Hand-over after my visit to the water-testing laboratories.

They measure absorbance all day, in batches, and want a bench double-beam UV-visible spectrophotometer with a built-in changer for eight sample cells and one fixed reference place. We expect 3,000 a year. It is a middle-priced product: cost matters, but a wrong reading costs them more.

**Measurement**
- 190 to 1100 nm, with a spectral band of 2.5 nm or less, set in steps of 0.2 nm or less.
- Standard cells, 12.5 x 12.5 x 45 mm, with the beam 8.5 mm above the cell's floor. Pushing one in should take 3 N at most.

**Place**
- Bench space is 400 mm wide and 430 mm deep, not counting plugs. It must open fully under a shelf 450 mm above the bench.
- One person moves it: 6 kg at most.
- Rooms run from 5 to 35 °C.

**Handling**
- Their software is laid out for a 7-inch upright touch display, 800 x 1280. People read it seated and standing. A 3 N touch at its top must not move it.
- The sample compartment opens with one gloved hand, 5 N at most, and stays open.
- Sleeves catch on things. Whatever stands up from the body must survive a 20 N pull or push.

**Spills**
- 100 ml tipped in among the samples, or a cell emptied at the reference place, must not reach optics or electronics.
- Whatever gets wet there should come out without tools for rinsing.
- The outside is wiped with 70% ethanol.

**Connections**
- They stock 12 V mains adapters of 25 W with a 5.5 x 2.1 mm barrel plug, and ours must run from one.
- Three USB-A sockets and one wired network socket, at the back.

The designer's answer:

**What the brief fixes first**

Three demands shape everything: a 2.5 nm band out to 1100 nm, 25 W for the whole instrument, and liquid handled directly above optics. The load cases are a 3 N touch at the top of the screen and a 20 N push on an open lid or raised screen.

**A lamp that fits 25 W**

The classic source is a deuterium lamp with a halogen lamp. The deuterium lamp alone takes about 30 W, which is more than the adapter gives. A xenon flash module covers the range for 2 W and needs no warm lamp house. The display takes 3 W and three USB sockets at 0.5 A take 7.5 W, which leaves 12.5 W for motors and electronics. At rated current the steppers would take 3 x 2 x 12 V x 0.4 A = 29 W, so their drivers must limit it.

**Splitting the light**

An array spectrograph has no moving grating, but two beams would need two of them. I choose one scanning monochromator ahead of a beam splitter, with a photodiode at the end of each beam.

The grating has 1,200 lines/mm and the mirrors a focal length of 150 mm. Line spacing over focal length gives 833 / 150 = 5.6 nm/mm at most, so 0.4 mm slits pass 2.2 nm. A 300 mm focal length would allow wider slits. But the mirrors stand 42 mm from the front and the lamp room takes 137 mm behind the slits: 42 + 300 + 137 = 479 mm, against 430 allowed.

Three long-pass glasses (320, 495 and 665 nm) on a small motor-driven wheel remove the higher orders. The wheel also has an open place and a dark vane.

**Turning the grating by hundredths of a degree**

Wavelength is 1623 nm times the sine of the grating's angle. On a bare stepper one 1.8° step would be 51 nm. A worm on a 90-tooth wheel brings that to 0.57 nm, and quarter steps to 0.14 nm. The worm's helix is 3.8°, shallow enough to lock itself, so the setting holds without current.

Backlash would shift the wavelength, so a spring always pulls the wheel against one flank. I estimate its weakest pull at 1.4 N, still to be tested.

The worm has two bearings of its own in a steel cradle, screwed to the bench abreast of the grating's spindle. If the motor's bearings located it, their end play would turn the grating, and so would the bench's growth between motor and spindle. A flexible coupling joins worm and motor. The worm is stainless steel, the wheel hobbed brass, the grating table turned aluminium.

**Eight cells in a circle**

A straight row of eight 17.5 mm pockets is 140 mm long and travels another 122 mm. That is a 262 mm compartment with a guide rail in the wet zone. A 150 mm carousel sits on a motor shaft and needs no rail. One place is 45°, exactly 25 motor steps.

The cells stand on a 53 mm radius, skewed by 11.25°. The beam therefore passes 10.3 mm from the axis, clear of the 6 mm radius hub stem, and leaves between two cells on the far side.

In each pocket a stainless leaf spring presses the cell into one corner with about 4 N. With friction of 0.15 at spring and walls, insertion takes 4 x 2.4 x 0.15 = 1.4 N, and a little more while the cell bends the spring aside. Dry cells may double the friction, which makes 2.9 N.

A captive knob clamps the carousel to the hub and lifts it out after five turns. A pin sets its angle. At a wrong angle the carousel rides 6 mm up on the pin, and the screw cannot reach its thread.

**Keeping liquid off the bench**

The carousel turns in a tub that hangs from the deck and never touches the optical bench. Below the collar round the hub it holds 130 ml, or about 120 ml with the carousel in place. Fused silica windows let the beam through.

The reference place has less room. Its spills run from a pan in the deck through a funnel and a pipe, and out under the base.

**A moulded optical bench**

A cast aluminium bench would need machining and blackening. I mould it in black PBT with 30% glass, with its dark rooms, baffles and slit frames in one piece. Along the fibres a 150 mm arm grows about 0.14 mm over 30 K, against 0.10 mm in aluminium. Across them it grows more, so drift with temperature is to be tested. Three screws hold the bench, so a twisted housing does not twist it.

Six mirror and splitter mounts slide and turn on their screws. An aiming screw bends each foot for tilt.

**Screen and lid**

A screen fixed at one angle suits either sitting or standing. This one tilts from 12° to 47° on two bought friction hinges of 0.9 N m. A 3 N touch at 0.2 m is 0.6 N m, and about 350 g of screen adds 0.4 N m: 1.0 against 1.8 N m.

The lid turns on a 4 mm stainless rod at its rear and opens 95°, past its balance point. Lid and grip weigh about 0.2 kg, which is 1.2 N at the grip, and the magnets add about 1 N. A 20 N push at 255 mm puts about 200 N on the deck's stop rib, 25 mm from the rod. The lid's back meets the rib at a slope of 18°, so about 62 N of that bends it: 62 N x 11.8 mm over a root section of 102 mm³ is about 7 MPa. The other 190 N bends the 3 mm deck, 16 mm behind the hinge block: 190 N x 16 mm over 137 mm³ is about 22 MPa. PC-ABS yields at about 50 MPa.

Sideways, that push is 20 N x 0.402 m = 8.0 N m. On feet under the housing, at best 0.13 m from the mass centre, 48 N of weight would resist only 6.2 N m, and the instrument would tip. So two 3 mm aluminium straps under the base carry the feet outwards, and the lines between them pass about 0.185 m from the mass centre at both sides and behind. With the straps the weight is 51 N, which resists 51 x 0.185 = 9.4 N m. The margin is wanted, as the weight is an estimate. With 20 mm feet the straps are 2 x 185 + 20 = 390 mm wide.

Towards the front the lines pass at least 0.135 m away, which resists 6.9 N m. A lid pulled forward falls shut, so only the raised screen counts there: 20 N x 0.31 m = 6.2 N m.

**Making 3,000 a year**

- Housing, lid and screen shells are injection moulded in PC-ABS with walls of 2.5 to 3 mm and draft. Grip, button and knob are ABS.
- Bench, tubs, carousel and mounts are moulded in PBT-GF30.
- Hub, worm and grating table are turned. Cradle and motor bracket are laser-cut and bent. The two straps are laser-cut and anodised.
- The nine cell springs per instrument justify a stamping die.
- Bought: lamp, display, optics, three steppers, four 688 bearings, hinges, switches, sensors and screws.

**Order of assembly**

1. Straps, feet and main board go on the base.
2. The bench is built up separately: grating drive, motors, lamp, slits, filters, mirrors, detectors, reference well and hub.
3. The bench is screwed into the base, its cables are plugged in and the wall is set on.
4. With the lamp firing, each mount is aimed in the light's order and locked. A polycarbonate shield with tool holes, a workshop fixture, lies over the bench meanwhile and stops the lamp's ultraviolet. Then the optics cover closes.
5. The deck, with screen and button fitted, is screwed up from below.
6. Tub, carousel and reference holder drop in. The lid goes on last, and the wavelength is calibrated.

**Check against the brief**

- Range: met by the drive, which reaches 1147 nm; the signal at both ends is to be tested.
- Band: 1.9 to 2.2 nm from slit width; image errors to be tested.
- Steps: met, 0.14 nm at quarter steps.
- Cell places and beam height: met, eight and one, with floors 8.5 mm below the beam.
- Cell insertion: under 2 N by calculation, but about 3 N with dry cells; to be tested, and the spring thinned if it is over.
- Bench space: met, 390 x 388 mm over straps and rear switch.
- Shelf: met, 402 mm with the lid open.
- Mass: estimated at 5.2 kg; to be weighed.
- Display, reading angles and 3 N touch: met.
- Lid: about 2 N, and it stays open; met.
- 20 N push: met against tipping sideways and backwards, with 9.4 against 8.0 N m, and at the lid's stop rib and deck, with 22 against 50 MPa. Forwards, 6.9 against 6.2 N m hangs on the estimated weight: open until weighed, and the front feet must move forward if it falls short. The lid's pivot and the screen hinges' end stops are to be tested.
- 100 ml among the samples: the tub holds about 120 ml; seepage under the knob, which could run down the hub, is to be tested. Reference spill: drained past the electronics; to be tested.
- Rinsing without tools: met for carousel and tub, missed at the reference place, where the holder has two screws and the funnel stays in. A hand catch must replace the screws and the funnel must lift out; how it then meets the deck is to be worked out.
- Ethanol, and 5 to 35 °C: to be tested.
- Adapter: open until the current limits of the filter and changer motors are set, as the wavelength motor's is at 0.11 A; then to be tested with the motors running and all USB sockets loaded. The 5.5 x 2.1 mm socket is still to be specified.
- Rear sockets: met, three USB-A and one network.
- Cost: not costed.

Weak spots, of which I accept only the second:
- A reference spill ends on the customer's bench. The laboratories must be asked whether they need a tray there.
- Aiming six mounts by hand takes skilled time.
- Only motor current holds the carousel at its place. A knock could bring up the wrong cell, so it must find home again after each opening, which needs the lid switch.
- There is no lid switch, and that need is missed. A dark reading between flashes removes steady room light, but not light that changes quickly. Such a switch must block readings while the lid is open. Its input on the main board, and a place clear of the catch's magnets, are to be worked out.

The model has neither the lid switch nor the reference place's hand catch and loose funnel. Both hold up release.

design.py (build123d, millimetres) builds the pieces and their assembly, and ends with product, the parts list, where each made piece names the folder of its shop programs. Its other words: bodies: what moves as one, the first standing still; joins: how the copies of a body hold; joints: a tree, each at 0 in the pose drawn; after: joints that move first; holds_by: the pair that keeps a setting, or hand, or load; stops: copies that meet at the end of a range; couples: gears, screws, belts and cables; springs: their two ends; order: each copy with the way it comes from, and how far; show: about six seconds of the product at work; comes_out: pulls right out; bends: pressed aside as the other moves; yearly: how many are made in a year; spec: the ratings, loads, sizes and flows of such a product; harnesses: wires and cables with their ends, holds and runs, cut to length. Part 1 of 2:

FILE: design.py
"""Double-beam UV-Vis spectrophotometer with an 8-cell changer."""
from math import asin, atan, atan2, cos, degrees, pi, radians, sin, tan

from build123d import *


ADD, CUT, CLIP = Mode.ADD, Mode.SUBTRACT, Mode.INTERSECT
UP = (Align.CENTER, Align.CENTER, Align.MIN)


def polar(r, angle, about=(0, 0)):
    return about[0] + r * cos(radians(angle)), about[1] + r * sin(radians(angle))


def square(pitch, about=(0, 0)):
    return [(about[0] + i * pitch / 2, about[1] + j * pitch / 2) for i in (-1, 1) for j in (-1, 1)]


# Housing: its pieces share one datum, the front left corner at bench level
WALL, DRAFT, LAP, LIP = 3, 1, 2.5, 1.1
FRONT_W, REAR_W, DEPTH, CORNER_R, PLINTH = 238, 338, 385, 9, 15
CENTRE = CX, CY = 256, 146
NOSE_R, MOUTH_R, RIM_R = 94, 78, 80
FOOT_H, SOLE_Z, STEP_Z, BASE_Z, TOP_Z, DECK_Z = 3, 6, 20, 36, 112, 134
LEAN = (TOP_Z - BASE_Z) * tan(radians(DRAFT))
FEET = [(-28, 35), (180, 35), (342, 130), (-28, 374), (342, 374)]  # three on the front strap, two on the rear one
STRAP_SCREWS = [(60, 34), (150, 34), (306, 106), (60, 352), (250, 352)]
TOWERS, TOWER_Z = [(30, 30), (208, 30), (30, 355), (308, 355)], 120
CONSOLE_X, CONSOLE_Y, CONSOLE_NOSE, TIER_Y, TIER_Z = (8, 196), (7, 299), 208, 374, 141
SLOPE_ANGLE = 12
SLOPE = Plane(Location((0, CONSOLE_Y[0], 140), (SLOPE_ANGLE, 0, 0)))
KEY = Plane((8, 183, 131), x_dir=(0, -1, 0), z_dir=(-1, 0, 0))
KEY_D, KEY_TRAVEL = 21, 1.5  # the blue side button works as the standby key

# Holes for thread-forming screws, by the screw's diameter
PILOT = {2.2: 1.8, 2.9: 2.4, 3.5: 2.9}
CLEAR = {2.2: 2.5, 2.9: 3.4, 3: 3.4, 3.5: 4.5}

# Lid and grip
LID_R, LID_X, LID_WALL, LID_OPEN, BAFFLE_Y = 87, (205, 332), 2.5, 95, 280
DOME_R, DOME_H = 78, 13
PIVOT_Y, PIVOT_Z, PIVOT_D, PIVOT_L, PIVOT_KNURL = 311, 147, 4, 123, 3
PIVOT_SEAT, PIVOT_PRESS, PIVOT_EYE = 4.02, 3.94, 4.25  # the rod is fast in the lid and turns in the deck
BLOCK_X, BLOCK_Y, BLOCK_Z, APRON_H = (227, 310), (285, 321), 160, 2
HEEL_Y, HEEL_Z, HEEL_ANGLE = 320.5, 143, 23
LID_BACK = Plane(Location((0, HEEL_Y, HEEL_Z), (HEEL_ANGLE - 90, 0, 0)))
GRIP_W, GRIP_T, HOOD_R, HOOD_L, HOOD_Z, SCOOP_L = 94, 2, 58, 130, 120, 28
GRIP_SCREWS = [(CX - 26, 73, 145), (CX + 26, 73, 145), (CX, 95, 160)]
CATCH, CATCH_SIZE = (CX, CY - 83.5), (24, 2, 2)

# Screen: x across, y up from its lower edge, z out of its face
SCREEN_W, SCREEN_H, SCREEN_T, BEZEL_T, BACK_WALL = 146, 208, 14, 3.5, 2.5
GLASS_W, GLASS_H, GLASS_T, PANEL_W, PANEL_H, PANEL_T = 124, 181, 1.2, 106, 164, 9
TAB_W, TAB_T = 100, 4
TILT, TILT_MAX = 31.5, 47
SCREEN = Location((78, 48.5, 153), (TILT, 0, 0))
KNUCKLE = Pos(0, -6, -13)
FOLDED = SCREEN * KNUCKLE * Rot(SLOPE_ANGLE - TILT, 0, 0) * KNUCKLE.inverse()
RECESS_X, RECESS_Y, RECESS_DEPTH, LEDGE_W, LEDGE_DEPTH = 152.5, (45.5, 258.5), 18, 5, 6.5
SCREEN_SCREWS = [(x, y) for x in (-64.5, 64.5) for y in (16, 104, 192)]  # beside the glass
HINGES, LEAF_HOLES, LEAF_Y = (-36, 36), [(7, 9.5), (15, 17.5)], 29

# Optical bench
BENCH_Z, BEAM_Z, ROOF_Z, BOSS_Z, SKIRT_Z = 80, 106, 122, 71, 67
UNDER_Z = BENCH_Z - WALL
BENCH_POSTS = [(30, 180), (284, 92), (308, 294)]  # both cell bays lie inside their triangle
RIBS = [(182.4, 184.8, 38, 273), (224, 226.4, 61, 211), (298, 300.4, 71, 211), (88.8, 91.2, 50, 153),
        (42, 183, 48.7, 51.1), (42, 331, 103, 105.4), (183, 331, 186, 188.4), (183, 330, 210, 212.4)]
ROOMS = [[(44, 27), (138, 27), (138, 192), (44, 192)],  # monochromator
         [(93, 195), (141, 195), (141, 137), (178, 137), (178, 273), (93, 273)],  # filters and splitter
         [(44, 195), (90, 195), (90, 276), (178, 276), (178, 326), (44, 326)]]  # lamp
CHAMBER = [(41, 24), (141, 24), (141, 134), (181, 134), (181, 329), (41, 329)]
ROOF_SCREWS = [(90, 29), (46, 140), (136, 125), (46, 324), (176, 324), (176, 205)]

# Cells: standard cuvette 12.5 x 12.5 x 45, beam 8.5 above its floor
CELLS, CELL_R, POCKET, POCKET_WALL, CELL_Z = 8, 53, 12.7, 2, BEAM_Z - 8.5
CELL = polar(CELL_R, -90 / CELLS)  # skewed, so that the beam misses the hub and leaves between two cells
REFERENCE, HOLDER_Z, HOLDER_MOUTH, HOLDER_HOLES = (286, 255), 129.5, 18.4, [(0, -14.2), (0, 14.2)]
CHIMNEY_W, CHIMNEY_L, CUP_Z, CUP_W, CUP_SHOULDER, CUP_FLOOR = 35, 38, 128.5, 25.6, 115, 87
SPOUT_D, SPOUT_Z, DRAIN_Z, CUP_FEET = 9, 59, 64, [polar(9.2, a) for a in (45, 165, 285)]
SAMPLE_Y = CY - CELL[1]
COVER_X, COVER_Y, SEAM_X = (223, 309), 277, 324
LEAF_T, LEAF_W, LEAF_R, LEAF_Z, LEAF_SCREW, LEAF_EYE = 0.5, 3.5, 3, 122, 17.5, 6
LEAF_RUNS, LEAF_BENDS = (4, 12.7, 2.2), (79, 39)  # its knee stands 1.1 into the cell's corner
CAROUSEL_R, CAROUSEL_Z, CAROUSEL_T, TROUGH_W, TROUGH_H, CAROUSEL_FOOT = 75, 135, 2.5, 23, 5, 5
KNOB_D, KNOB_H, KNOB_FLOOR, CAP_D, CAP_H, KNOB_TURNS = 23, 25, 3.5, 38, 6, 5
HUB_Z, HUB_D, PLATTER_D, PLATTER_H, HUB_PIN_R, HUB_SET = 82, 12, 24, 11, 8.5, 14
HUB_PIN_H = KNOB_TURNS + 1  # a carousel that rides on the pin keeps the knob's screw out of its thread
PLATTER_Z = CAROUSEL_Z - CAROUSEL_T - HUB_PIN_H
HUB_L = PLATTER_Z - HUB_Z
HUB_RECESS_D, HUB_RECESS, HUB_THREAD, HUB_DRILL = 11.5, 3.5, 13, 17
WELL_R, WELL_Z, WELL_WALL, SHOULDER_Z, KERB_Z, RIM_Z, COLLAR_Z = 67, 86.5, 2, 131.3, DECK_Z + 1, DECK_Z + 2.5, 99
WINDOW_D, WINDOW_T, LENS_D, LENS_SEAT = 16, 1, 15, 0.8

# Czerny-Turner monochromator, f 150, 1200 lines/mm: wavelength = 1623 nm x sin(angle)
FOCAL, ARM, SLIT_W, SLIT_H, SLIT_R, SLIT_T, OPTIC_D = 150, 28, 0.4, 1.6, 0.15, 0.3, 25  # 5.5 nm/mm in the UV, 4.8 at 1100 nm: a band of 1.9 to 2.2 nm
GRATING = GX, GY = 90, 162
GRATING_T, GRATING_ANGLE, GRATING_RANGE = 6, 20, (-2, 45)  # from the zero order to 1147 nm
COLLIMATOR, CAMERA = (GX - ARM, 42), (GX + ARM, 42)
ENTRANCE, EXIT = [(x, y + FOCAL) for x, y in (COLLIMATOR, CAMERA)]
LAMP, LAMP_HOLES = (95, 301), [(10, -14), (50, 14), (10, 14), (50, -14)]
CONDENSER, RELAY, SPLITTER = (ENTRANCE[0], LAMP[1]), (EXIT[0], REFERENCE[1]), (160, REFERENCE[1])
FOLD = (SPLITTER[0], SAMPLE_Y)
SLIT_PLATE, BAFFLE_X, BAFFLE_L, BAFFLE_SPLAY = (20, 30), 14.5, 40, 8
GATES, GATE = [(ENTRANCE[0], 193.5, 0), (EXIT[0], 193.5, 0), (179.5, SAMPLE_Y, 90), (179.5, REFERENCE[1], 90)], 10
FRAMES = [(Location(ENTRANCE, 180), SLIT_PLATE), (Location(EXIT, 180), SLIT_PLATE), (Location((181, SAMPLE_Y), -90), (LENS_D, LENS_D))]
MOUNT_HOLES, MOUNT_GAP, MOUNT_FOOT, MOUNT_TAIL, MOUNT_LUG, MOUNT_LEAN = [(13, -6), (13, 6)], 0.8, 3, -5.7, 5.3, 0.5
DETECTORS, DETECTOR_T, DETECTOR_EAR = [(CX + 73, SAMPLE_Y), (313.5, REFERENCE[1])], 10, 17
DETECTOR_BOARD, DETECTOR_HOLES = (-12, 12, -51, 13), [(8.5, 9.5), (-8.5, -22.5)]
FILTERS, FILTER_R, FILTER_STEP, FILTER_SIZE, FILTER_Z = (EXIT[0], 220), 16, 36, (2, 8, 16), 97
FILTER_HUB_D, FILTER_SET = 12.4, -4.7

# Drives
SHAFT_D, SHAFT_L, SHAFT_FLAT, MOTOR_PITCH, MOTOR_BOSS, MOTOR_THREAD = 5, 24, 2, 31, 22, 4.5  # NEMA 17
SHAFT_Z = UNDER_Z + SHAFT_L  # hub and filter wheel sit on the ends of their shafts
MODULE, TEETH, WORM_D, BACKLASH = 0.8, 90, 12, 0.08
LEAD, HELIX = pi * MODULE, degrees(atan(MODULE / WORM_D))
WORM_ENDS, WORM_SPAN, WORM_THREAD, WORM_NECK, WORM_Z, WORM_REACH = (-39, 29), 48, 16, 9.6, 50, 66
COUPLING_D, COUPLING_L, COUPLING_SET = 16, 20, 7
WHEEL_T, WHEEL_HUB_D, WHEEL_HUB_L, WHEEL_STEP, WHEEL_PIN_R, WHEEL_PIN_ANGLE, WHEEL_MAGNET = 6, 16, 8, 2, 25, 160, (0, 28)
WHEEL_SET = -WHEEL_T / 2 - WHEEL_HUB_L + 3
SPINDLE_D, SHOULDER_D, SPINDLE_FLAT, TABLE_D, TABLE_H = 8, 10, 10, 19.5, 32
BEARING_D, BEARING_T, BEARING_Z = 16, 5, (WORM_Z + WHEEL_T / 2 + WHEEL_STEP, 84)
SPINDLE_L = BEARING_Z[1] - WORM_Z + WHEEL_T / 2 + WHEEL_HUB_L
LEDGE = BEAM_Z - OPTIC_D / 2 - BEARING_Z[1]
DRIVE = Location((GX + (MODULE * TEETH + WORM_D) / 2, GY - WORM_REACH, WORM_Z), (-90, 0, 0))
BRACKET_T, BRACKET_W, BRACKET_FOOT, BRACKET_HOLES = 3, 42, 22, [(-15, -13), (15, -13)]
CRADLE_W, CRADLE_L, CRADLE_BORE, CRADLE_HOLES = 26, 56, BEARING_D + 0.03, [(0, -10), (0, 10)]
ANCHOR, SPRING_Z, SPRING_D, SPRING_WIRE, SPRING_L = (GX - WHEEL_PIN_R, GY - 50), 59, 7, 0.6, 54.7
PIN_D, PIN_NECK, STOP_Z, SENSOR_Z = 5, 4, 63.5, 60
NECK_H = SPRING_Z - WORM_Z + WHEEL_T / 2
SENSORS, SENSOR_PITCH = [(GX, GY + WHEEL_MAGNET[1]), (CX - CELL[0], SAMPLE_Y)], 18
CABLE_WAYS = [(LAMP[0] + 73, LAMP[1]), (SENSORS[1][0], SAMPLE_Y + 20)]

# Main board and its rear sockets (x on the board, width, height of the window)
BOARD, BOARD_W, BOARD_H, BOARD_T = (100, 281, 42), 190, 100, 1.6
BOARD_HOLES = [(5, 57), (18, 77), (95, 5), (95, 77), (185, 5), (185, 77)]  # all clear of the chassis above
PORTS = {"DC": (172, 13, 13), "USB 1": (79, 17, 10), "USB 2": (57, 17, 10), "USB 3": (35, 17, 10), "LAN": (116, 18, 18)}
ROCKER = Plane((240, DEPTH - 0.75, 79), x_dir=(1, 0, 0), z_dir=(0, cos(radians(DRAFT)), sin(radians(DRAFT))))


def peg(points, d, root, tip, mode=ADD, draft=0.6):
    """Round bosses or cored holes, d across at the root and narrowing to the tip."""
    h = abs(tip - root)
    with Locations([Location((*p, root), (0 if tip > root else 180, 0, 0)) for p in points]):
        if draft:
            Cone(d / 2, d / 2 - h * tan(radians(draft)), h, align=UP, mode=mode)
        else:
            Cylinder(d / 2, h, align=UP, mode=mode)


def rod(d, z0, z1):
    peg([(0, 0)], d, z0, z1, draft=0)


def bore(d, z0, z1, points=((0, 0),)):
    peg(points, d, z0, z1, CUT, 0)


def pilot(screw, mouth, bottom, points):
    """Cored holes in which a screw forms its thread."""
    peg(points, PILOT[screw], mouth, bottom, CUT)


def pull(sketch, root, tip, mode=ADD, draft=0.6):
    """Extrudes a plan from the height root, narrowing to the height tip."""
    face = sketch.face()
    solid = extrude(face if face.normal_at().Z > 0 else -face, abs(tip - root), taper=draft, mode=Mode.PRIVATE)
    add(Pos(Z=root) * (solid if tip > root else solid.mirror(Plane.XY)), mode=mode)


def outline(points, r=0):
    with BuildSketch() as s:
        Polygon(*points, align=None)
        if r:
            fillet(s.vertices(), r)
    return s.sketch


def rect(x0, x1, y0, y1, r=0):
    return outline([(x0, y0), (x1, y0), (x1, y1), (x0, y1)], r)


def block(x0, x1, y0, y1, z0, z1, mode=ADD):
    pull(rect(x0, x1, y0, y1), z0, z1, mode, 0)


def index_mark(x, y, z, turn):
    """One of the two engraved arrows that meet when the carousel is at home."""
    pull(Location((x, y), turn) * outline([(-2, -2.5), (2, 0), (-2, 2.5)]), z, z - 0.4, CUT, 0)


def seat(plane, d, through, depth=4, length=12):
    """A round seat with its floor on the plane, and the hole behind it."""
    with BuildPart() as p:
        rod(d, 0, length)
        rod(through, 0, -depth)
    return plane.location * p.part


def plan(inset):
    """The housing seen from above: a box with a round nose at the right."""
    with BuildSketch() as s:
        add(rect(inset, FRONT_W - inset, inset, DEPTH - inset))
        add(rect(inset, REAR_W - inset, CY, DEPTH - inset))
        with Locations(CENTRE):
            Circle(NOSE_R - inset)
        fillet(s.vertices().filter_by_position(Axis.Y, 40, 300), 3 + inset % PLINTH)
        rows = s.vertices().group_by(Axis.Y)
        fillet(rows[0] + rows[-1], CORNER_R - inset % PLINTH)
    return s.sketch


def base_body(inset):
    with BuildPart() as p:
        pull(plan(inset), BASE_Z, STEP_Z + inset, draft=2)
        fillet(p.edges().group_by(Axis.Z)[0], 4 - inset)
        pull(plan(PLINTH + inset), STEP_Z + inset, SOLE_Z + inset, draft=2)
    return p.part


# Hollow towers carry deck, chassis and main board, and one leads spills out under the base (places, diameter, top)
BOARD_POSTS = [(BOARD[0] + x, BOARD[1] + y) for x, y in BOARD_HOLES]
POSTS = [(TOWERS, 19, TOWER_Z), (BENCH_POSTS, 18, UNDER_Z - 8), (BOARD_POSTS, 13, BOARD[2] - 6), ([REFERENCE], 19, DRAIN_Z)]


def tower_cores(skin=1):
    with BuildPart() as p:
        for points, d, top in POSTS:
            peg(points, d - 2 * skin, SOLE_Z, top - skin - 0.5, draft=1)
    return p.part


def make_base():
    with BuildPart() as p:
        add(base_body(0))
        pull(plan(WALL - LIP), BASE_Z, BASE_Z + LAP, draft=0)
        pull(plan(WALL), BASE_Z, BASE_Z + LAP, CUT, 0)
        add(base_body(WALL), mode=CUT)
        for points, d, top in POSTS:
            peg(points, d, SOLE_Z + 1, top, draft=1)
        add(tower_cores(2.5), mode=CUT)
        bore(CLEAR[3.5], TOWER_Z, TOWER_Z - WALL, TOWERS)
        bore(SPOUT_D + 2, DRAIN_Z, DRAIN_Z - WALL, [REFERENCE])
        with BuildSketch(Plane.XY.offset(SOLE_Z)):  # vents under the main board
            with Locations((BOARD[0] + BOARD_W / 2, BOARD[1] + 40)), GridLocations(10, 0, 14, 1):
                SlotOverall(30, 2.5, rotation=90)
        extrude(amount=WALL, mode=CUT)
        for points, screw, top, h in ((BENCH_POSTS, 3.5, UNDER_Z, 8), (BOARD_POSTS, 2.9, BOARD[2], 6)):
            peg(points, 2.4 * screw, top - h, top)
            pilot(screw, top, top - h - WALL, points)
        peg(STRAP_SCREWS, 7, SOLE_Z + 1, SOLE_Z + 10)
        pilot(2.9, SOLE_Z, SOLE_Z + 7.5, STRAP_SCREWS)
    return p.part


def strap(sketch, towers, screws):
    """A flat strap under the base that carries feet out beyond the housing, with holes below the towers."""
    with BuildPart() as p:
        pull(sketch, FOOT_H, SOLE_Z, draft=0)
        bore(15, FOOT_H, SOLE_Z, towers)
        bore(CLEAR[2.9], FOOT_H, SOLE_Z, screws)
    return p.part


def make_front_strap():  # its right arm runs back under the nose
    return strap(outline([(-38, 17), (222, 17), (352, 115), (352, 145), (330, 145), (192, 50), (-38, 50)], 10), TOWERS[:2], STRAP_SCREWS[:3])


def make_rear_strap():
    return strap(rect(-38, 352, 340, 384, 10), TOWERS[2:], STRAP_SCREWS[3:])


def wall_body(inset):
    with BuildPart() as p:
        pull(plan(inset), BASE_Z, TOP_Z + (LAP if inset else 0), draft=DRAFT)
    return p.part


def rear_windows():
    """Room for the DC, USB-A and 8P8C plugs, and the rocker's cut-out"""
    with BuildSketch(Plane.XZ.offset(5 - DEPTH)) as s:
        for x, w, h in PORTS.values():
            with Locations((BOARD[0] + x, BOARD[2] + 0.5 + h / 2)):
                RectangleRounded(w, h, 1)
        with Locations((ROCKER.origin.X, ROCKER.origin.Z)):
            Rectangle(19.2, 13.1)
    return s.sketch


def port_recess():
    """The wall is sunk round the sockets, so that wide plugs go right home"""
    return Solid.make_box(162, 60, 22.5, Plane((BOARD[0] + 21, DEPTH - 1.6, BOARD[2] - 1.5)))


def make_wall():
    with BuildPart() as p:
        add(wall_body(0))
        pull(plan(LEAN + WALL - LIP), TOP_Z, TOP_Z + LAP, draft=0)
        add(wall_body(WALL), mode=CUT)
        pull(plan(WALL - LIP - 0.2), BASE_Z, BASE_Z + LAP + 0.3, CUT, 0)
        extrude(rear_windows(), -10, mode=CUT)
        add(port_recess(), mode=CUT)
    return p.part


def deck_body(inset):
    """The deck as a solid: skirt, wedge console with the screen's recess, rear tier and hinge block."""
    left, right, front, rear = CONSOLE_X[0] + inset, CONSOLE_X[1] - inset, CONSOLE_Y[0] + inset, CONSOLE_Y[1] - inset
    with BuildSketch() as s:
        Polygon((left, front), (CONSOLE_NOSE - inset, front), (CONSOLE_NOSE - inset, CY), (right, CY), (right, rear), (left, rear), align=None)
        with Locations(CENTRE):
            Circle(LID_R + 5 + inset, mode=CUT)
        for corner, r in (((left, front), 36), ((CONSOLE_NOSE, front), 52), ((left, rear), 34)):
            fillet(s.vertices().sort_by_distance((*corner, 0))[0], r - inset)
    with BuildPart() as console:
        pull(s.sketch, DECK_Z - inset, 210, draft=2)
        split(bisect_by=SLOPE.offset(-inset), keep=Keep.BOTTOM)
        if not inset:
            fillet(console.faces().filter_by(SLOPE)[0].edges(), 1.5)
        for end, depth in ((RECESS_Y[1], RECESS_DEPTH), (RECESS_Y[1] + LEDGE_W, LEDGE_DEPTH)):
            with BuildPart(mode=CUT):
                pull(rect(-20, RECESS_X + 1 + inset, RECESS_Y[0] - 1 - inset, end + inset), 200, TOP_Z, draft=1)
                split(bisect_by=Plane(FOLDED).offset(-depth - inset))
    with BuildPart() as p:
        pull(plan(LEAN + inset), TOP_Z, DECK_Z - inset, draft=DRAFT)
        fillet(p.edges().group_by(Axis.Z)[-1], 2.5 - inset / 2)
        add(console.part)
        pull(rect(left + 1, right - 1, 250, TIER_Y - inset, 30 - inset), DECK_Z - inset, TIER_Z - inset, draft=2)
        pull(rect(LID_X[0] - 2 + inset, LID_X[1] + 1 - inset, BLOCK_Y[0] - 1 + inset, 350 - inset, 2), DECK_Z - inset, DECK_Z + APRON_H - inset, draft=2)
        with BuildPart() as hinge_block:
            pull(rect(BLOCK_X[0] + inset, BLOCK_X[1] - inset, BLOCK_Y[0] + inset, BLOCK_Y[1] - inset), DECK_Z - inset, BLOCK_Z - inset)
            chamfer(hinge_block.edges().group_by(Axis.Z)[-1].filter_by(Axis.X), 10 - inset / 2)
    return p.part


def hinge_holes(side):
    return [(x + side * dx, y) for x in HINGES for dx, y in LEAF_HOLES]


def cover_plan(inset):
    with BuildSketch() as s:
        add(rect(COVER_X[0] + inset, COVER_X[1] - inset, CY, COVER_Y - inset, 2))
        with Locations(CENTRE):
            Circle(RIM_R + 1 + inset, mode=CUT)
    return s.sketch


def chimney_plan(grow):
    """The deck's opening over the reference well."""
    x, y = CHIMNEY_W / 2 + grow, CHIMNEY_L / 2 + grow
    return rect(-x, x, -y, y, 3 + grow)


def pivot_line(d, x0, x1):
    return Solid.make_cylinder(d / 2, x1 - x0, Plane((x0, PIVOT_Y, PIVOT_Z), z_dir=(1, 0, 0)))


def catch_plan(grow):
    x, y = CATCH_SIZE[0] / 2 + grow, CATCH_SIZE[1] / 2 + grow
    return Pos(CATCH) * rect(-x, x, -y, y)


def make_deck():
    stop = Vertex(LID_BACK.from_local_coords((0, -32))).rotate(Axis((0, PIVOT_Y, PIVOT_Z), (-1, 0, 0)), LID_OPEN).center()
    with BuildPart() as inner:  # screw bosses and the webs that back the lid's pivots
        peg(TOWERS, 8.5, 150, TOWER_Z)
        for x in (BLOCK_X[0] + 11, BLOCK_X[1] - 11):
            pull(rect(x - 1.5, x + 1.5, *BLOCK_Y), BLOCK_Z, PIVOT_Z - 7)
        add(deck_body(WALL / 2), mode=CLIP)
    with BuildPart() as collar:
        with Locations(KEY.offset(-WALL)):
            Cylinder(KEY_D / 2 + WALL, 12, align=UP)
        pull(plan(LEAN + 0.2), TOP_Z, BLOCK_Z, CLIP, DRAFT)
    with BuildPart() as p:
        add(deck_body(0))
        add(deck_body(WALL), mode=CUT)
        pull(plan(LEAN + WALL - LIP - 0.2), TOP_Z, TOP_Z + LAP + 0.3, CUT, 0)
        add([inner.part, collar.part])
        for tower, top in zip(TOWERS, (142, DECK_Z - 2, TIER_Z - 2, DECK_Z - 2)):
            pilot(3.5, TOWER_Z, top, [tower])
        add(seat(KEY, KEY_D + 0.8, 12.2, 4), mode=CUT)
        add(pivot_line(PIVOT_EYE, *BLOCK_X), mode=CUT)
        pull(rect(BLOCK_X[0] - 4, BLOCK_X[1] + 4, stop.Y - 0.1, stop.Y + 2.5), DECK_Z + APRON_H, stop.Z)  # the open lid leans on this rib
        # Sample mouth, with the kerb on which the well hangs and the notch for its key
        peg([CENTRE], 2 * RIM_R, DECK_Z, KERB_Z, draft=2)
        peg([CENTRE], 2 * MOUTH_R, KERB_Z, DECK_Z - WALL, CUT, 1)
        pull(rect(CX - MOUTH_R - 1, CX, CY - 2.2, CY + 2.2), KERB_Z, DECK_Z - WALL, CUT, 1)
        # The reference cover's rebate is a pan that empties through a drip skirt into the reference well
        pull(cover_plan(-1.5), DECK_Z - WALL, DECK_Z - WALL - 1, draft=0)
        pull(Pos(REFERENCE) * chimney_plan(1.6), DECK_Z - WALL, CUP_Z - 2.5, draft=1)
        pull(Pos(REFERENCE) * chimney_plan(0.1), CUP_Z - 2.5, DECK_Z, CUT, 1)
        pull(cover_plan(0), DECK_Z, DECK_Z - 1.5, CUT, 0)
        block(CONSOLE_X[1] + 1, SEAM_X, COVER_Y - 0.6, COVER_Y, DECK_Z, DECK_Z - 0.4, CUT)
        block(SEAM_X - 0.6, SEAM_X, CY + 45, COVER_Y, DECK_Z, DECK_Z - 0.4, CUT)
        index_mark(CX - LID_R, CY, DECK_Z, 0)
        pull(catch_plan(0.1), DECK_Z, DECK_Z - 2.1, CUT, 0)
        # In the recess: two rests for the folded screen, the cable's way inside a kerb, and the hinge screws
        floor = Plane(FOLDED).offset(-RECESS_DEPTH)
        with BuildSketch(floor):
            with Locations((-15, 195), (15, 195)):
                Rectangle(3, 10)
        extrude(amount=RECESS_DEPTH - SCREEN_T, taper=14)
        with BuildSketch(floor):
            with Locations((0, 12)):
                RectangleRounded(22, 24, 6)
        extrude(amount=2.5, dir=(0, 0, 1))
        with BuildSketch(floor):
            with Locations((0, 12)):
                RectangleRounded(18, 20, 4)
            with Locations(hinge_holes(-1)):
                SlotOverall(5, CLEAR[3], rotation=90)
        extrude(amount=WALL + 1, dir=(0, 0, 1), both=True, mode=CUT)
    return p.part


def lid_body(inset):
    with BuildSketch() as s:
        with Locations(CENTRE):
            Circle(LID_R - inset)
        add(rect(LID_X[0] + inset, LID_X[1] - inset, CY, HEEL_Y + 10))
    sphere = (DOME_R**2 + DOME_H**2) / (2 * DOME_H)
    with BuildPart() as dome:
        with Locations(SLOPE.location * Pos(CX, (CY - CONSOLE_Y[0]) / cos(radians(SLOPE_ANGLE)), DOME_H - sphere)):
            Sphere(sphere - inset, rotation=(90, 0, 0))
        split(bisect_by=SLOPE.offset(-inset - 0.5))
    with BuildPart() as p:
        pull(s.sketch, DECK_Z, 210, draft=1.5)
        split(bisect_by=SLOPE.offset(-inset), keep=Keep.BOTTOM)
        split(bisect_by=LID_BACK.offset(-inset), keep=Keep.BOTTOM)
        if inset <= 0:
            fillet(p.faces().filter_by(SLOPE)[0].edges(), 1.5 - inset)
        add(dome.part)
    return p.part


def lid_relief():
    """What lies under the lid's heel, which swings over the apron."""
    rise = DECK_Z + APRON_H + 1
    side = outline([(BAFFLE_Y + 1, DECK_Z - 3), (DEPTH, DECK_Z - 3), (DEPTH, HEEL_Z), (HEEL_Y, HEEL_Z), (PIVOT_Y + 3, rise), (BAFFLE_Y + 3, rise)])
    return Solid.extrude(Plane.YZ * side.face(), (2 * CX, 0, 0))


def pivot_seat():
    """The rod's knurl bites in the lid's left wall, and its tip is pressed into the right cheek."""
    return pivot_line(PIVOT_SEAT, 0, BLOCK_X[1]) + pivot_line(PIVOT_PRESS, BLOCK_X[1], BLOCK_X[1] + 5)


def baffle_hole():
    return Solid.make_cylinder(3, 90, Plane((sum(LID_X) / 2, BAFFLE_Y - 2, DECK_Z + 14), z_dir=(0, 1, 0)))


def make_lid():
    with BuildPart() as inner:  # light baffle, hinge cheeks, cups for the grip's bosses, magnet boss
        pull(rect(*LID_X, BAFFLE_Y - 1.5, BAFFLE_Y + 1.5), 200, DECK_Z + 0.5)
        for x in (BLOCK_X[0] - 1.7, BLOCK_X[1] + 1.7):
            pull(rect(x - 1.9, x + 1.9, BAFFLE_Y, HEEL_Y + 5), 202, DECK_Z + 1)
        for x, y, z in GRIP_SCREWS:
            peg([(x, y)], 11.5, z + 15, z - LID_WALL)
        pull(catch_plan(1.4), DECK_Z + 18, DECK_Z)
        add(lid_body(0.5), mode=CLIP)
    with BuildPart() as p:
        add(lid_body(0))
        add(lid_body(LID_WALL), mode=CUT)
        block(BLOCK_X[0] - 0.6, BLOCK_X[1] + 0.6, BLOCK_Y[0], DEPTH, DECK_Z, BLOCK_Z + 6, CUT)
        add(inner.part)
        add(lid_relief(), mode=CUT)
        add([pivot_seat(), baffle_hole()], mode=CUT)
        for x, y, z in GRIP_SCREWS:
            peg([(x, y)], 7.4, z + 15, z, CUT)
            bore(CLEAR[2.9], z, z - LID_WALL, [(x, y)])
        pull(catch_plan(0.1), DECK_Z, DECK_Z + 2.2, CUT, 0)
        pull(catch_plan(-0.2), DECK_Z, DECK_Z + 9, CUT)
    return p.part


def make_lid_pivot():  # knurled at its left end
    return make_pin(PIVOT_D, PIVOT_L)


def hood(inset):
    """The grip's hood: half an ellipsoid that runs back into the dome."""
    with BuildPart() as p:
        with BuildSketch():
            Ellipse(HOOD_R - inset, HOOD_L - inset)
            add(rect(0, HOOD_R - inset, -30, 0))
            add(rect(0, HOOD_R, -30, HOOD_L), mode=CLIP)
        revolve(axis=Axis.Y)
    return Location((CX, CY - LID_R - 5, HOOD_Z), (0, 90, 0)) * p.part


def scoop():
    """The room for the fingers under the hood."""
    with BuildPart() as p:
        add(hood(WALL))
        block(CX - GRIP_W / 2 + 2, CX + GRIP_W / 2 - 2, 0, CY - LID_R + SCOOP_L, DECK_Z, 200, CLIP)
        split(bisect_by=SLOPE.offset(GRIP_T + 0.3))
        add(lid_body(-GRIP_T), mode=CUT)
    return p.part


def make_grip():
    with BuildPart() as hollow:
        add(hood(WALL))
        pull(rect(0, 2 * CX, CY - LID_R + SCOOP_L + 2, DEPTH), DECK_Z, 200, CLIP, 1)
    with BuildPart() as p:
        add(lid_body(-GRIP_T))
        block(0, 2 * CX, 0, CY - LID_R + 18, DECK_Z + 0.3, 200, CLIP)
        with BuildPart():
            add(hood(0))
            split(bisect_by=SLOPE.offset(-1))
            peg([CENTRE], 2 * LID_R + 5, DECK_Z, 200, CLIP, 8)
        pull(rect(CX - GRIP_W / 2, CX + GRIP_W / 2, 0, CY), DECK_Z, 200, CLIP, 1)
        add([lid_body(0), hollow.part], mode=CUT)
        for (x, y, z), h in zip(GRIP_SCREWS, (11, 11, 13.5)):
            peg([(x, y)], 6.6, z + h, z)
            pilot(2.9, z, z + h - 2, [(x, y)])
        add(scoop(), mode=CUT)
    return p.part


def make_reference_cover():
    x, y = REFERENCE
    with BuildPart() as p:
        pull(cover_plan(0.3), 0, 1.8, draft=0)
        pull(rect(x - 8, x + 8, y - 8, y + 8, 1), 0, 2, CUT, 0)
        pull(rect(254, 281, COVER_Y - 4, COVER_Y - 2), 1.8, 8, draft=2)
        fillet(p.edges().group_by(Axis.Z)[-1].filter_by(Axis.Y), 4)
    return p.part


def make_key_cap():
    with BuildPart() as p:
        peg([(0, 0)], KEY_D, 0, 10, draft=2)
        fillet(p.edges().sort_by(Axis.Z)[-1], 2)
        peg([(0, 0)], KEY_D - 3.6, 0, 8, CUT, 2)
        peg([(0, 0)], 7, 8, 3)
        bore(4.2, 3, 8)
    return p.part


def screen_plan(r):
    return rect(-SCREEN_W / 2, SCREEN_W / 2, 0, SCREEN_H, r)


def make_bezel():
    with BuildPart() as p:
        pull(screen_plan(2.5), -BEZEL_T, 0, draft=2)
        fillet(p.edges().group_by(Axis.Z)[-1], 0.8)
        with Locations((0, SCREEN_H / 2)):
            Box(GLASS_W + 0.6, GLASS_H + 0.6, 2 * GLASS_T, mode=CUT)
            Box(PANEL_W + 1, PANEL_H + 1, 2 * BEZEL_T, mode=CUT)
        pull(rect(-TAB_W / 2 - 0.4, TAB_W / 2 + 0.4, SCREEN_H - TAB_T - 0.4, SCREEN_H + 5), 0, -BEZEL_T, CUT, 2)
        peg(SCREEN_SCREWS, 6.5, -BEZEL_T, BACK_WALL - SCREEN_T + 2.5)
        pilot(2.9, BACK_WALL - SCREEN_T + 2.5, -1.2, SCREEN_SCREWS)
    return p.part


def back_room():
    floor = BACK_WALL - SCREEN_T
    with BuildPart() as p:
        pull(rect(BACK_WALL - SCREEN_W / 2, SCREEN_W / 2 - BACK_WALL, BACK_WALL, SCREEN_H - TAB_T, 4), -BEZEL_T, floor, draft=22)
        peg(SCREEN_SCREWS, 11, floor, floor + 2.5, CUT, 2)  # sunk screw seats
        for x0, x1 in ((-56, -10), (10, 56)):  # pads behind the hinges
            pull(rect(x0, x1, 0, 21.5, 2), floor, floor + 2.5, CUT, 2)
        for x in (-PANEL_W / 2 - 2, PANEL_W / 2 + 2):  # ribs beside the display
            pull(rect(x - 1, x + 1, 0, SCREEN_H), floor, -BEZEL_T, CUT, 1)
    return p.part


def make_screen_back():
    floor = BACK_WALL - SCREEN_T
    with BuildPart() as p:
        pull(screen_plan(5), -BEZEL_T, -SCREEN_T, draft=22)
        add(back_room(), mode=CUT)
        pull(rect(-TAB_W / 2, TAB_W / 2, SCREEN_H - TAB_T, SCREEN_H), -BEZEL_T, 5, draft=2)  # finger tab
        fillet(p.edges().group_by(Axis.Z)[-1].filter_by(Axis.Y), 4.5)
        bore(6.2, -SCREEN_T, floor, SCREEN_SCREWS)
        bore(CLEAR[3], -SCREEN_T, 0, SCREEN_SCREWS + hinge_holes(1))
        pull(rect(-8, 8, 5, 15, 3), -SCREEN_T, floor, CUT, 0)  # cable way
    return p.part


def make_display():
    with BuildPart() as p:
        block(-GLASS_W / 2, GLASS_W / 2, -GLASS_H / 2, GLASS_H / 2, 0, -GLASS_T)
        block(-PANEL_W / 2, PANEL_W / 2, -PANEL_H / 2, PANEL_H / 2, -GLASS_T, -PANEL_T)
        block(-10, 10, -PANEL_H / 2, 20 - PANEL_H / 2, -3.5, -PANEL_T, CUT)  # bay of its socket
    return p.part


def bearing_of(a, b):
    return degrees(atan2(b[1] - a[1], b[0] - a[0]))


# Each optic's place, the way it faces, and its thickness
OPTICS = {"Condenser": (CONDENSER, -45, 5), "Collimator": (COLLIMATOR, (90 + bearing_of(COLLIMATOR, GRATING)) / 2, 5),
          "Camera": (CAMERA, (90 + bearing_of(CAMERA, GRATING)) / 2, 5),
          "Relay": (RELAY, -45, 5), "Splitter": (SPLITTER, 225, 1), "Fold": (FOLD, 45, 5)}
MOUNTS = {name: Location((*at, BENCH_Z), angle) * Pos(X=-t) for name, (at, angle, t) in OPTICS.items()}
MOUNT_SEAT = Plane((0, 0, BEAM_Z - BENCH_Z), x_dir=(0, 1, 0), z_dir=(1, 0, tan(radians(MOUNT_LEAN))))
MOUNT_SCREWS = [tuple((m * Pos(h)).position)[:2] for m in MOUNTS.values() for h in MOUNT_HOLES]
DETECTOR_SCREWS = [(x + DETECTOR_T / 2, y + s * DETECTOR_EAR) for x, y in DETECTORS for s in (-1, 1)]
WELL_SCREWS = [(REFERENCE[0] + x, REFERENCE[1] + y) for x, y in CUP_FEET]
SENSOR_PLACES = [Location((*SENSORS[0], SENSOR_Z), (0, 180, 0)), Location((*SENSORS[1], BENCH_Z))]
SENSOR_SCREWS = [(x + s * SENSOR_PITCH / 2, y) for x, y in SENSORS for s in (-1, 1)]
BRACKET_SCREWS = [(DRIVE.position.X + x, DRIVE.position.Y + y) for x, y in BRACKET_HOLES]
CRADLE_SCREWS = [(DRIVE.position.X + x, GY + y) for x, y in CRADLE_HOLES]  # abreast of the spindle, so that the bench's growth doesn't turn the grating
MOTOR_SCREWS = square(MOTOR_PITCH, CENTRE) + square(MOTOR_PITCH, FILTERS)
LAMP_SCREWS = [(LAMP[0] + x, LAMP[1] + y) for x, y in LAMP_HOLES]


def make_chassis():
    with BuildSketch() as plate:
        Polygon((40, 22), (146, 22), (215, 47), (332, 170), (332, 305), (294, 305), (294, 275), (185, 275), (185, 331),
                (40, 331), (40, 202), (19, 190), (19, 170), (40, 158), align=None)
        with Locations(CENTRE):
            Circle(NOSE_R - 6.5)
        fillet(plate.vertices(), 6)
    beside = 2 * degrees(asin((2.9 + PIN_D / 2) / 2 / WHEEL_PIN_R))
    stops = [polar(WHEEL_PIN_R, WHEEL_PIN_ANGLE + a, GRATING) for a in (GRATING_RANGE[0] - beside, GRATING_RANGE[1] + beside)]
    bosses = MOUNT_SCREWS + DETECTOR_SCREWS + SENSOR_SCREWS[2:]
    with BuildPart() as p:
        pull(plate.sketch, BENCH_Z, SKIRT_Z, draft=1)
        pull(offset(plate.sketch, -WALL, mode=Mode.PRIVATE), SKIRT_Z, UNDER_Z, CUT, 1)
        for rib in RIBS:
            pull(rect(*rib), UNDER_Z, SKIRT_Z + 1)
        # Three dark rooms, with gates for the beam
        pull(outline(CHAMBER, 4), BENCH_Z, ROOF_Z)
        for room in ROOMS:
            pull(offset(outline(room, 1.5), 0.4, mode=Mode.PRIVATE), ROOF_Z, BENCH_Z, CUT)
        for side in (-1, 1):  # baffles trap what misses the grating, and shade the slits
            pull(Location((GX + side * BAFFLE_X, EXIT[1]), side * BAFFLE_SPLAY) * rect(-1.3, 1.3, -BAFFLE_L, 1), BENCH_Z, ROOF_Z)
        for at, (w, h) in FRAMES:  # slits and field lens stand in these, and shut their gates
            lean = h * tan(radians(0.6))
            pull(at * rect(-w / 2 - 2.5, w / 2 + 2.5, -1.5, 1.3), BENCH_Z, BEAM_Z + h / 2)
            pull(at * rect(-w / 2 - 0.05 - lean, w / 2 + 0.05 + lean, -lean / 2, 3), BEAM_Z + h / 2, BEAM_Z - h / 2, CUT)
        for x, y, turn in GATES:
            pull(Location((x, y), turn) * rect(-GATE / 2 - 0.6, GATE / 2 + 0.6, -5, 5), ROOF_Z, BEAM_Z - GATE / 2, CUT, 2)
        peg(ROOF_SCREWS, 10, BENCH_Z, ROOF_Z, draft=1)
        peg(ROOF_SCREWS, 5.5, UNDER_Z, ROOF_Z - 9, CUT)
        pilot(2.9, ROOF_Z, ROOF_Z - 9, ROOF_SCREWS)
        # Bearing housing, stops and spring anchor of the grating
        for end, inward in zip(BEARING_Z, (1, -1)):
            peg([GRATING], BEARING_D + 5, UNDER_Z + 1, end)
            peg([GRATING], BEARING_D - 1.6, end, UNDER_Z + 1, CUT)
            bore(BEARING_D + 0.16, end, end + inward * BEARING_T, [GRATING])
            peg([polar(BEARING_D / 2 + 1, a, GRATING) for a in (30, 150, 270)], 2, end, end + inward * BEARING_T, draft=0)  # ribs centre the bearing in its bond
        peg(stops, 6, UNDER_Z, STOP_Z)
        pilot(2.9, STOP_Z, UNDER_Z - 2, stops)
        peg([ANCHOR], 2 * PIN_D, UNDER_Z, STOP_Z)
        peg([ANCHOR], PIN_D + 0.4, STOP_Z, SPRING_Z + NECK_H, CUT)
        peg([ANCHOR], PIN_D - 1.2, STOP_Z, UNDER_Z + 1, CUT)
        peg(bosses, 6.5, UNDER_Z, BOSS_Z)
        pilot(2.9, BENCH_Z, BOSS_Z + 1.4, bosses)
        peg(SENSOR_SCREWS[:2], 6.5, UNDER_Z, SENSOR_Z)
        pilot(2.9, SENSOR_Z, UNDER_Z, SENSOR_SCREWS[:2])
        bore(MOTOR_BOSS + 0.2, BENCH_Z, UNDER_Z, [CENTRE, FILTERS])
        bore(CLEAR[3], BENCH_Z, UNDER_Z, MOTOR_SCREWS)
        bore(CLEAR[3.5] - 0.5, BENCH_Z, UNDER_Z, BENCH_POSTS + WELL_SCREWS + LAMP_SCREWS + BRACKET_SCREWS + CRADLE_SCREWS)  # play to align lamp and worm
        for x, y in DETECTORS:
            pull(rect(x + 2, x + 15, y - 13, y + 13, 1), SKIRT_Z, BENCH_Z, CUT)
        bore(14, BENCH_Z, UNDER_Z, CABLE_WAYS)
        bore(SPOUT_D + 0.4, BENCH_Z, UNDER_Z, [REFERENCE])
    return p.part


def make_optics_cover():
    with BuildPart() as p:
        pull(offset(outline(CHAMBER, 4), 2.2, mode=Mode.PRIVATE), -4, 2.5, draft=1)
        pull(offset(outline(CHAMBER, 4), 0.1, mode=Mode.PRIVATE), -4, 0, CUT, 1)
        with BuildPart():  # light-trap ribs along the partitions
            for room in ROOMS[1:]:
                for inset, mode in ((0.4, ADD), (1.9, CUT)):
                    pull(offset(outline(room), -inset, kind=Kind.INTERSECTION, mode=Mode.PRIVATE), 0, -2.5, mode, 0)
            bore(10, 0, -2.5, ROOF_SCREWS)
        for x, y, turn in GATES:
            pull(Location((x, y), turn) * rect(-GATE / 2 - 0.2, GATE / 2 + 0.2, -0.9, 0.9), 0, BEAM_Z + GATE / 2 - ROOF_Z, draft=2)
        bore(4, 0, 2.5, ROOF_SCREWS)
    return p.part


def make_optic_mount(tapped=True):
    """Two screws lock turn and focus on its pad. It is moulded leaning back; the aiming screw in its tail bends it upright"""
    with BuildPart() as p:
        pull(rect(-2.5, 1.9, -15, 15), MOUNT_GAP, BEAM_Z - BENCH_Z + 14.8)
        chamfer(p.edges().group_by(Axis.Z)[-1].filter_by(Axis.X), 7)
        pull(rect(-1.5, 18.5, -10, 10, 1.5), MOUNT_GAP, MOUNT_FOOT, draft=1)
        pull(rect(9, 18.5, -10, 10, 1.5), MOUNT_GAP, 0, draft=1)
        pull(rect(MOUNT_TAIL - 3.3, 0, -3.3, 3.3, 2), MOUNT_GAP, MOUNT_LUG, draft=1)
        if tapped:
            bore(3, 0, MOUNT_LUG, [(MOUNT_TAIL, 0)])
        with BuildSketch():
            with Locations(MOUNT_HOLES):
                SlotCenterToCenter(2.5, CLEAR[2.9])
        extrude(amount=MOUNT_FOOT, mode=CUT)
        add(seat(MOUNT_SEAT, OPTIC_D + 0.3, OPTIC_D - 3), mode=CUT)
    return p.part


def make_slit():
    with BuildPart() as p:
        with BuildSketch():
            Rectangle(*SLIT_PLATE)
            RectangleRounded(SLIT_W, SLIT_H, SLIT_R, mode=CUT)
        extrude(amount=SLIT_T)
    return p.part


def make_grating_table():
    with BuildPart() as p:
        rod(SPINDLE_D - 0.02, 0, -SPINDLE_L)
        rod(SHOULDER_D, 0, 1)
        rod(TABLE_D, 1, TABLE_H)
        chamfer(p.edges().sort_by(Axis.Z)[0], 0.5)
        block(-TABLE_D, TABLE_D, -TABLE_D, GRATING_T, LEDGE, TABLE_H, CUT)  # the ruled face lies on the axis
        block(-5, 5, -5, 0.5 - SPINDLE_D / 2, -SPINDLE_L, SPINDLE_FLAT - SPINDLE_L, CUT)
    return p.part


def cross_hole(z, toward=(1, 0, 0)):
    """M3 thread for a set screw."""
    add(Solid.make_cylinder(1.5, 12, Plane((0, 0, z), z_dir=toward)), mode=CUT)


def make_worm_wheel():  # helical teeth without a throat
    r, flank = MODULE * TEETH / 2, tan(radians(20))
    tooth = [(h, side * (LEAD / 4 - BACKLASH / 2 - h * flank)) for h, side in ((-1.25 * MODULE, -1), (MODULE, -1), (MODULE, 1), (-1.25 * MODULE, 1))]
    teeth = outline([polar(r + h, 360 * k / TEETH + degrees(w / (r + h))) for k in range(TEETH) for h, w in tooth]).face()
    with BuildPart() as p:
        loft([Location((0, 0, z), degrees(z * tan(radians(HELIX)) / r)) * teeth for z in (-WHEEL_T / 2, WHEEL_T / 2)], ruled=True)
        rod(SHOULDER_D + 0.5, 0, WHEEL_T / 2 + WHEEL_STEP)
        rod(WHEEL_HUB_D, 0, -WHEEL_T / 2 - WHEEL_HUB_L)
        Hole(SPINDLE_D / 2)
        bore(PIN_D, -WHEEL_T, WHEEL_T, [polar(WHEEL_PIN_R, WHEEL_PIN_ANGLE)])  # the pin is pressed flush with the underside
        bore(6.1, 0, WHEEL_T, [WHEEL_MAGNET])
        cross_hole(WHEEL_SET, (0, -1, 0))
    return p.part


def make_worm():
    r, flank, start = WORM_D / 2, tan(radians(20)), -4.5 * LEAD
    gap = [(r + h, start + side * (LEAD / 4 + h * flank)) for h, side in ((-1.25 * MODULE, -1), (1.1 * MODULE, -1), (1.1 * MODULE, 1), (-1.25 * MODULE, 1))]
    turn = sweep(Plane.XZ * outline(gap).face(), Helix(LEAD, LEAD, r, (0, 0, start)), is_frenet=True)
    with BuildPart() as p:
        rod(SPINDLE_D - 0.02, *WORM_ENDS)
        chamfer(p.edges().sort_by(Axis.Z)[0], 0.5)
        rod(WORM_NECK, -WORM_SPAN / 2, WORM_SPAN / 2)
        rod(WORM_D + 2 * MODULE, -WORM_THREAD / 2, WORM_THREAD / 2)
        for k in range(9):
            add(Pos(Z=k * LEAD) * turn, mode=CUT)
    return p.part


def make_worm_cradle():
    drop, half = UNDER_Z - WORM_Z, CRADLE_W / 2
    with BuildPart() as p:
        for inset, mode in ((0, ADD), (BRACKET_T, CUT)):
            with BuildPart(mode=mode) as channel:
                block(-half, half, inset - drop, half, inset - CRADLE_L / 2, CRADLE_L / 2 - inset)
                fillet(channel.edges().filter_by(Axis.X).group_by(Axis.Y)[0], 2 * BRACKET_T - inset)
        Hole(CRADLE_BORE / 2)
        with Locations([Location((x, -drop, z), (90, 0, 0)) for x, z in CRADLE_HOLES]):
            Hole(1.5, BRACKET_T)
    return p.part


def make_motor_bracket():
    drop = UNDER_Z - WORM_Z
    with BuildPart() as p:
        block(-BRACKET_W / 2, BRACKET_W / 2, -drop, BRACKET_W / 2, 0, BRACKET_T)
        block(-BRACKET_W / 2, BRACKET_W / 2, -drop, BRACKET_T - drop, 0, -BRACKET_FOOT)
        for corner, r in (((0, -drop, BRACKET_T), 2 * BRACKET_T), ((0, BRACKET_T - drop, 0), BRACKET_T)):
            fillet(p.edges().filter_by(Axis.X).sort_by_distance(corner)[0], r)
        bore(MOTOR_BOSS + 0.4, 0, BRACKET_T)
        bore(CLEAR[3], 0, BRACKET_T, square(MOTOR_PITCH))
        with Locations([Location((x, -drop, z), (90, 0, 0)) for x, z in BRACKET_HOLES]):
            Hole(1.5, BRACKET_T)
    return p.part


def make_filter_wheel(tapped=True):
    t, w, h = FILTER_SIZE
    with BuildPart() as p:
        peg([(0, 0)], 2 * FILTER_R + 8, -1.3, 2.2, draft=1)
        peg([(0, 0)], FILTER_HUB_D, 0, -8)
        peg([(0, 0)], SHAFT_D + 3.4, 0, SHAFT_Z - FILTER_Z + 1.1)
        with BuildSketch(mode=Mode.PRIVATE) as shaft:
            Circle(SHAFT_D / 2 + 0.16)
            add(rect(SHAFT_FLAT + 0.16, 5, -5, 5), mode=CUT)
        pull(shaft.sketch, -8, SHAFT_Z - FILTER_Z, CUT)
        for k in (1, 2, 3):
            pull(Rot(Z=180 + k * FILTER_STEP) * rect(FILTER_R - t / 2 - 0.1, FILTER_R + t / 2 + 0.1, -w / 2 - 0.1, w / 2 + 0.1), 2.2, 0, CUT, 0)
        pull(Rot(Z=180 + 4 * FILTER_STEP) * rect(FILTER_R - 1, FILTER_R + 1, -w / 2, w / 2), 2.2, h)  # dark vane, by which it homes
        if tapped:
            cross_hole(FILTER_SET)
    return p.part


def beam_slots():
    """The openings for the beam in a pocket's walls, 17 high from its floor."""
    with BuildPart() as p:
        pull(rect(5.4, 11, -4, 4), CELL_Z - POCKET_WALL, 2 * BEAM_Z - CELL_Z, draft=2.5)
        pull(rect(-11, -5.4, -4, 6.2), CELL_Z - POCKET_WALL, 2 * BEAM_Z - CELL_Z, draft=2.5)
    return p.part


def cell_room():
    """A cuvette's room with its lead-in, and the notch across one corner for the spring."""
    mouth = POCKET / 2 + 0.26
    with BuildPart() as p:
        pull(rect(-mouth, mouth, -mouth, mouth), CELL_Z + 29, CELL_Z, draft=0.55)
        pull(rect(-mouth - 1.3, mouth + 1.3, -mouth - 1.3, mouth + 1.3), CAROUSEL_Z, CELL_Z + 27, draft=8)
        pull(Rot(Z=135) * rect(5, 14, -3.7, 3.7), CAROUSEL_Z, CELL_Z - POCKET_WALL, draft=3)
    return p.part


def pockets(places, top):
    """Cuvette pockets that hang from a top plate, each with the boss for its spring."""
    half, boss = POCKET / 2 + POCKET_WALL + 0.4, [tuple((at * Pos(polar(LEAF_SCREW, 135))).position)[:2] for at in places]
    for at in places:
        pull(at * rect(-half, half, -half, half, 1.5), top, CELL_Z - POCKET_WALL)
    peg(boss, 5.2, top, LEAF_Z)
    pilot(2.2, LEAF_Z, top - 1, boss)
    add([at * room for room in (cell_room(), beam_slots()) for at in places], mode=CUT)


def carousel_body(inset):
    """All that lies under the carousel's top, with the trough in which fingers reach the cells."""
    r = (TROUGH_W**2 / 4 + TROUGH_H**2) / (2 * TROUGH_H)
    with BuildPart() as p:
        peg([(0, 0)], 2 * (CAROUSEL_R - inset), CAROUSEL_Z - inset, WELL_Z, draft=0)
        with Locations((0, 0, CAROUSEL_Z - TROUGH_H + r)):
            Torus(CELL_R, r + inset, mode=CUT)
    return p.part


CELL_PLACES = [Rot(Z=180 + k * 360 / CELLS) * Pos(CELL) for k in range(CELLS)]


def make_carousel():
    under, floor = CAROUSEL_Z - CAROUSEL_T, CELL_Z - POCKET_WALL
    home, *others = [tuple(at.position)[:2] for at in CELL_PLACES]
    with BuildPart() as p:
        rod(2 * CAROUSEL_R, CAROUSEL_Z, under)
        rod(2 * CAROUSEL_R - 10, under, LEAF_Z)
        add(carousel_body(CAROUSEL_T), mode=CUT)
        pockets(CELL_PLACES, CAROUSEL_Z - 1)
        add(carousel_body(0), mode=CLIP)
        # Flared centring ring, and the seat with its gap for the hub's pin
        peg([(0, 0)], PLATTER_D + 5.6, under, PLATTER_Z - 7.5)
        peg([(0, 0)], PLATTER_D + 0.2, PLATTER_Z - 3, under, CUT)
        peg([(0, 0)], PLATTER_D + 3, PLATTER_Z - 7.5, PLATTER_Z - 2, CUT, 16)
        peg([(0, 0)], 2 * HUB_PIN_R + 3, under, PLATTER_Z, draft=1)
        peg([(0, 0)], 2 * HUB_PIN_R - 2, PLATTER_Z, under, CUT, 1)
        pull(rect(-HUB_PIN_R - 2.2, -HUB_PIN_R + 2.2, -1.62, 1.62), PLATTER_Z, CAROUSEL_Z, CUT)
        bore(6.6, under, CAROUSEL_Z)
        index_mark(4 - CAROUSEL_R, 0, CAROUSEL_Z, 180)
        # A foot under each pocket; the home magnet is potted in the first
        peg(others, 3.5, floor, floor - CAROUSEL_FOOT, draft=2)
        peg([home], 10.6, floor, floor - CAROUSEL_FOOT)
        peg([home], 8.25, floor - CAROUSEL_FOOT, floor, CUT)
    return p.part


def make_hub():
    with BuildPart() as p:
        rod(HUB_D, 0, HUB_L)
        rod(PLATTER_D, HUB_L - PLATTER_H, HUB_L)
        chamfer(p.edges().sort_by(Axis.Z)[-1], 1)
        bore(SHAFT_D + 0.02, 0, SHAFT_Z - HUB_Z)
        bore(HUB_RECESS_D, HUB_L, HUB_L - HUB_RECESS)
        bore(6, HUB_L, HUB_L - HUB_THREAD)
        bore(5, HUB_L, HUB_L - HUB_DRILL)
        bore(2.98, HUB_L, HUB_L - HUB_PIN_H, [(HUB_PIN_R, 0)])
        cross_hole(HUB_SET)
    return p.part


def make_knob():
    with BuildPart() as p:
        peg([(0, 0)], KNOB_D + 0.8, KNOB_H, 0, draft=1)
        rod(CAP_D - 4.2, KNOB_H, KNOB_H - 2.5)
        block(CAP_D / 2 - 3, CAP_D, -10, 10, 0, KNOB_H, CUT)  # flat for the gate
        peg([(0, 0)], KNOB_D - 5, KNOB_H, KNOB_FLOOR, CUT, 1)
        with BuildSketch(mode=Mode.PRIVATE) as head:
            RegularPolygon(5.1, 6, major_radius=False)
        peg([(0, 0)], 14.4, KNOB_FLOOR, KNOB_FLOOR + 4)  # socket for the screw's hexagon head
        pull(head.sketch, KNOB_FLOOR + 4, KNOB_FLOOR, CUT)
        bore(6.2, 0, KNOB_FLOOR)
    return p.part


def make_knob_cap():
    with BuildPart() as p:
        peg([(0, 0)], CAP_D, -3, CAP_H - 3, draft=2)
        fillet(p.edges().sort_by(Axis.Z)[-1], 2.5)
        bore(CAP_D - 4, -3, 0)
    return p.part

WELL_SEATS = [Plane((s * (WELL_R - 1.1), -CELL[1], BEAM_Z), z_dir=(s, 0, 0)) for s in (-1, 1)]
CUP_SEATS = [Plane((s * (CUP_W / 2 - 1), 0, BEAM_Z), z_dir=(s, 0, 0)) for s in (-1, 1)]


def window_seat(plane, length=12):
    return seat(plane, WINDOW_D + 0.3, WINDOW_D - 2.4, 4, length)


def well_body(inset):
    """A tub with a flat for each window, and a sloping shoulder close under the carousel's rim."""
    r, neck = WELL_R - inset, 2 * (MOUTH_R - 0.2 - 0.8 * inset)
    shoulder = SHOULDER_Z - WELL_WALL + inset
    with BuildSketch() as s:
        Circle(r)
        add(rect(-r, r, 0, 22 - inset))
    with BuildPart() as p:
        pull(s.sketch, shoulder, WELL_Z + inset)
        peg([(0, 0)], neck, RIM_Z, shoulder)
        peg([(0, 0)], neck - 0.4, shoulder, shoulder - 2, draft=81)
    return p.part
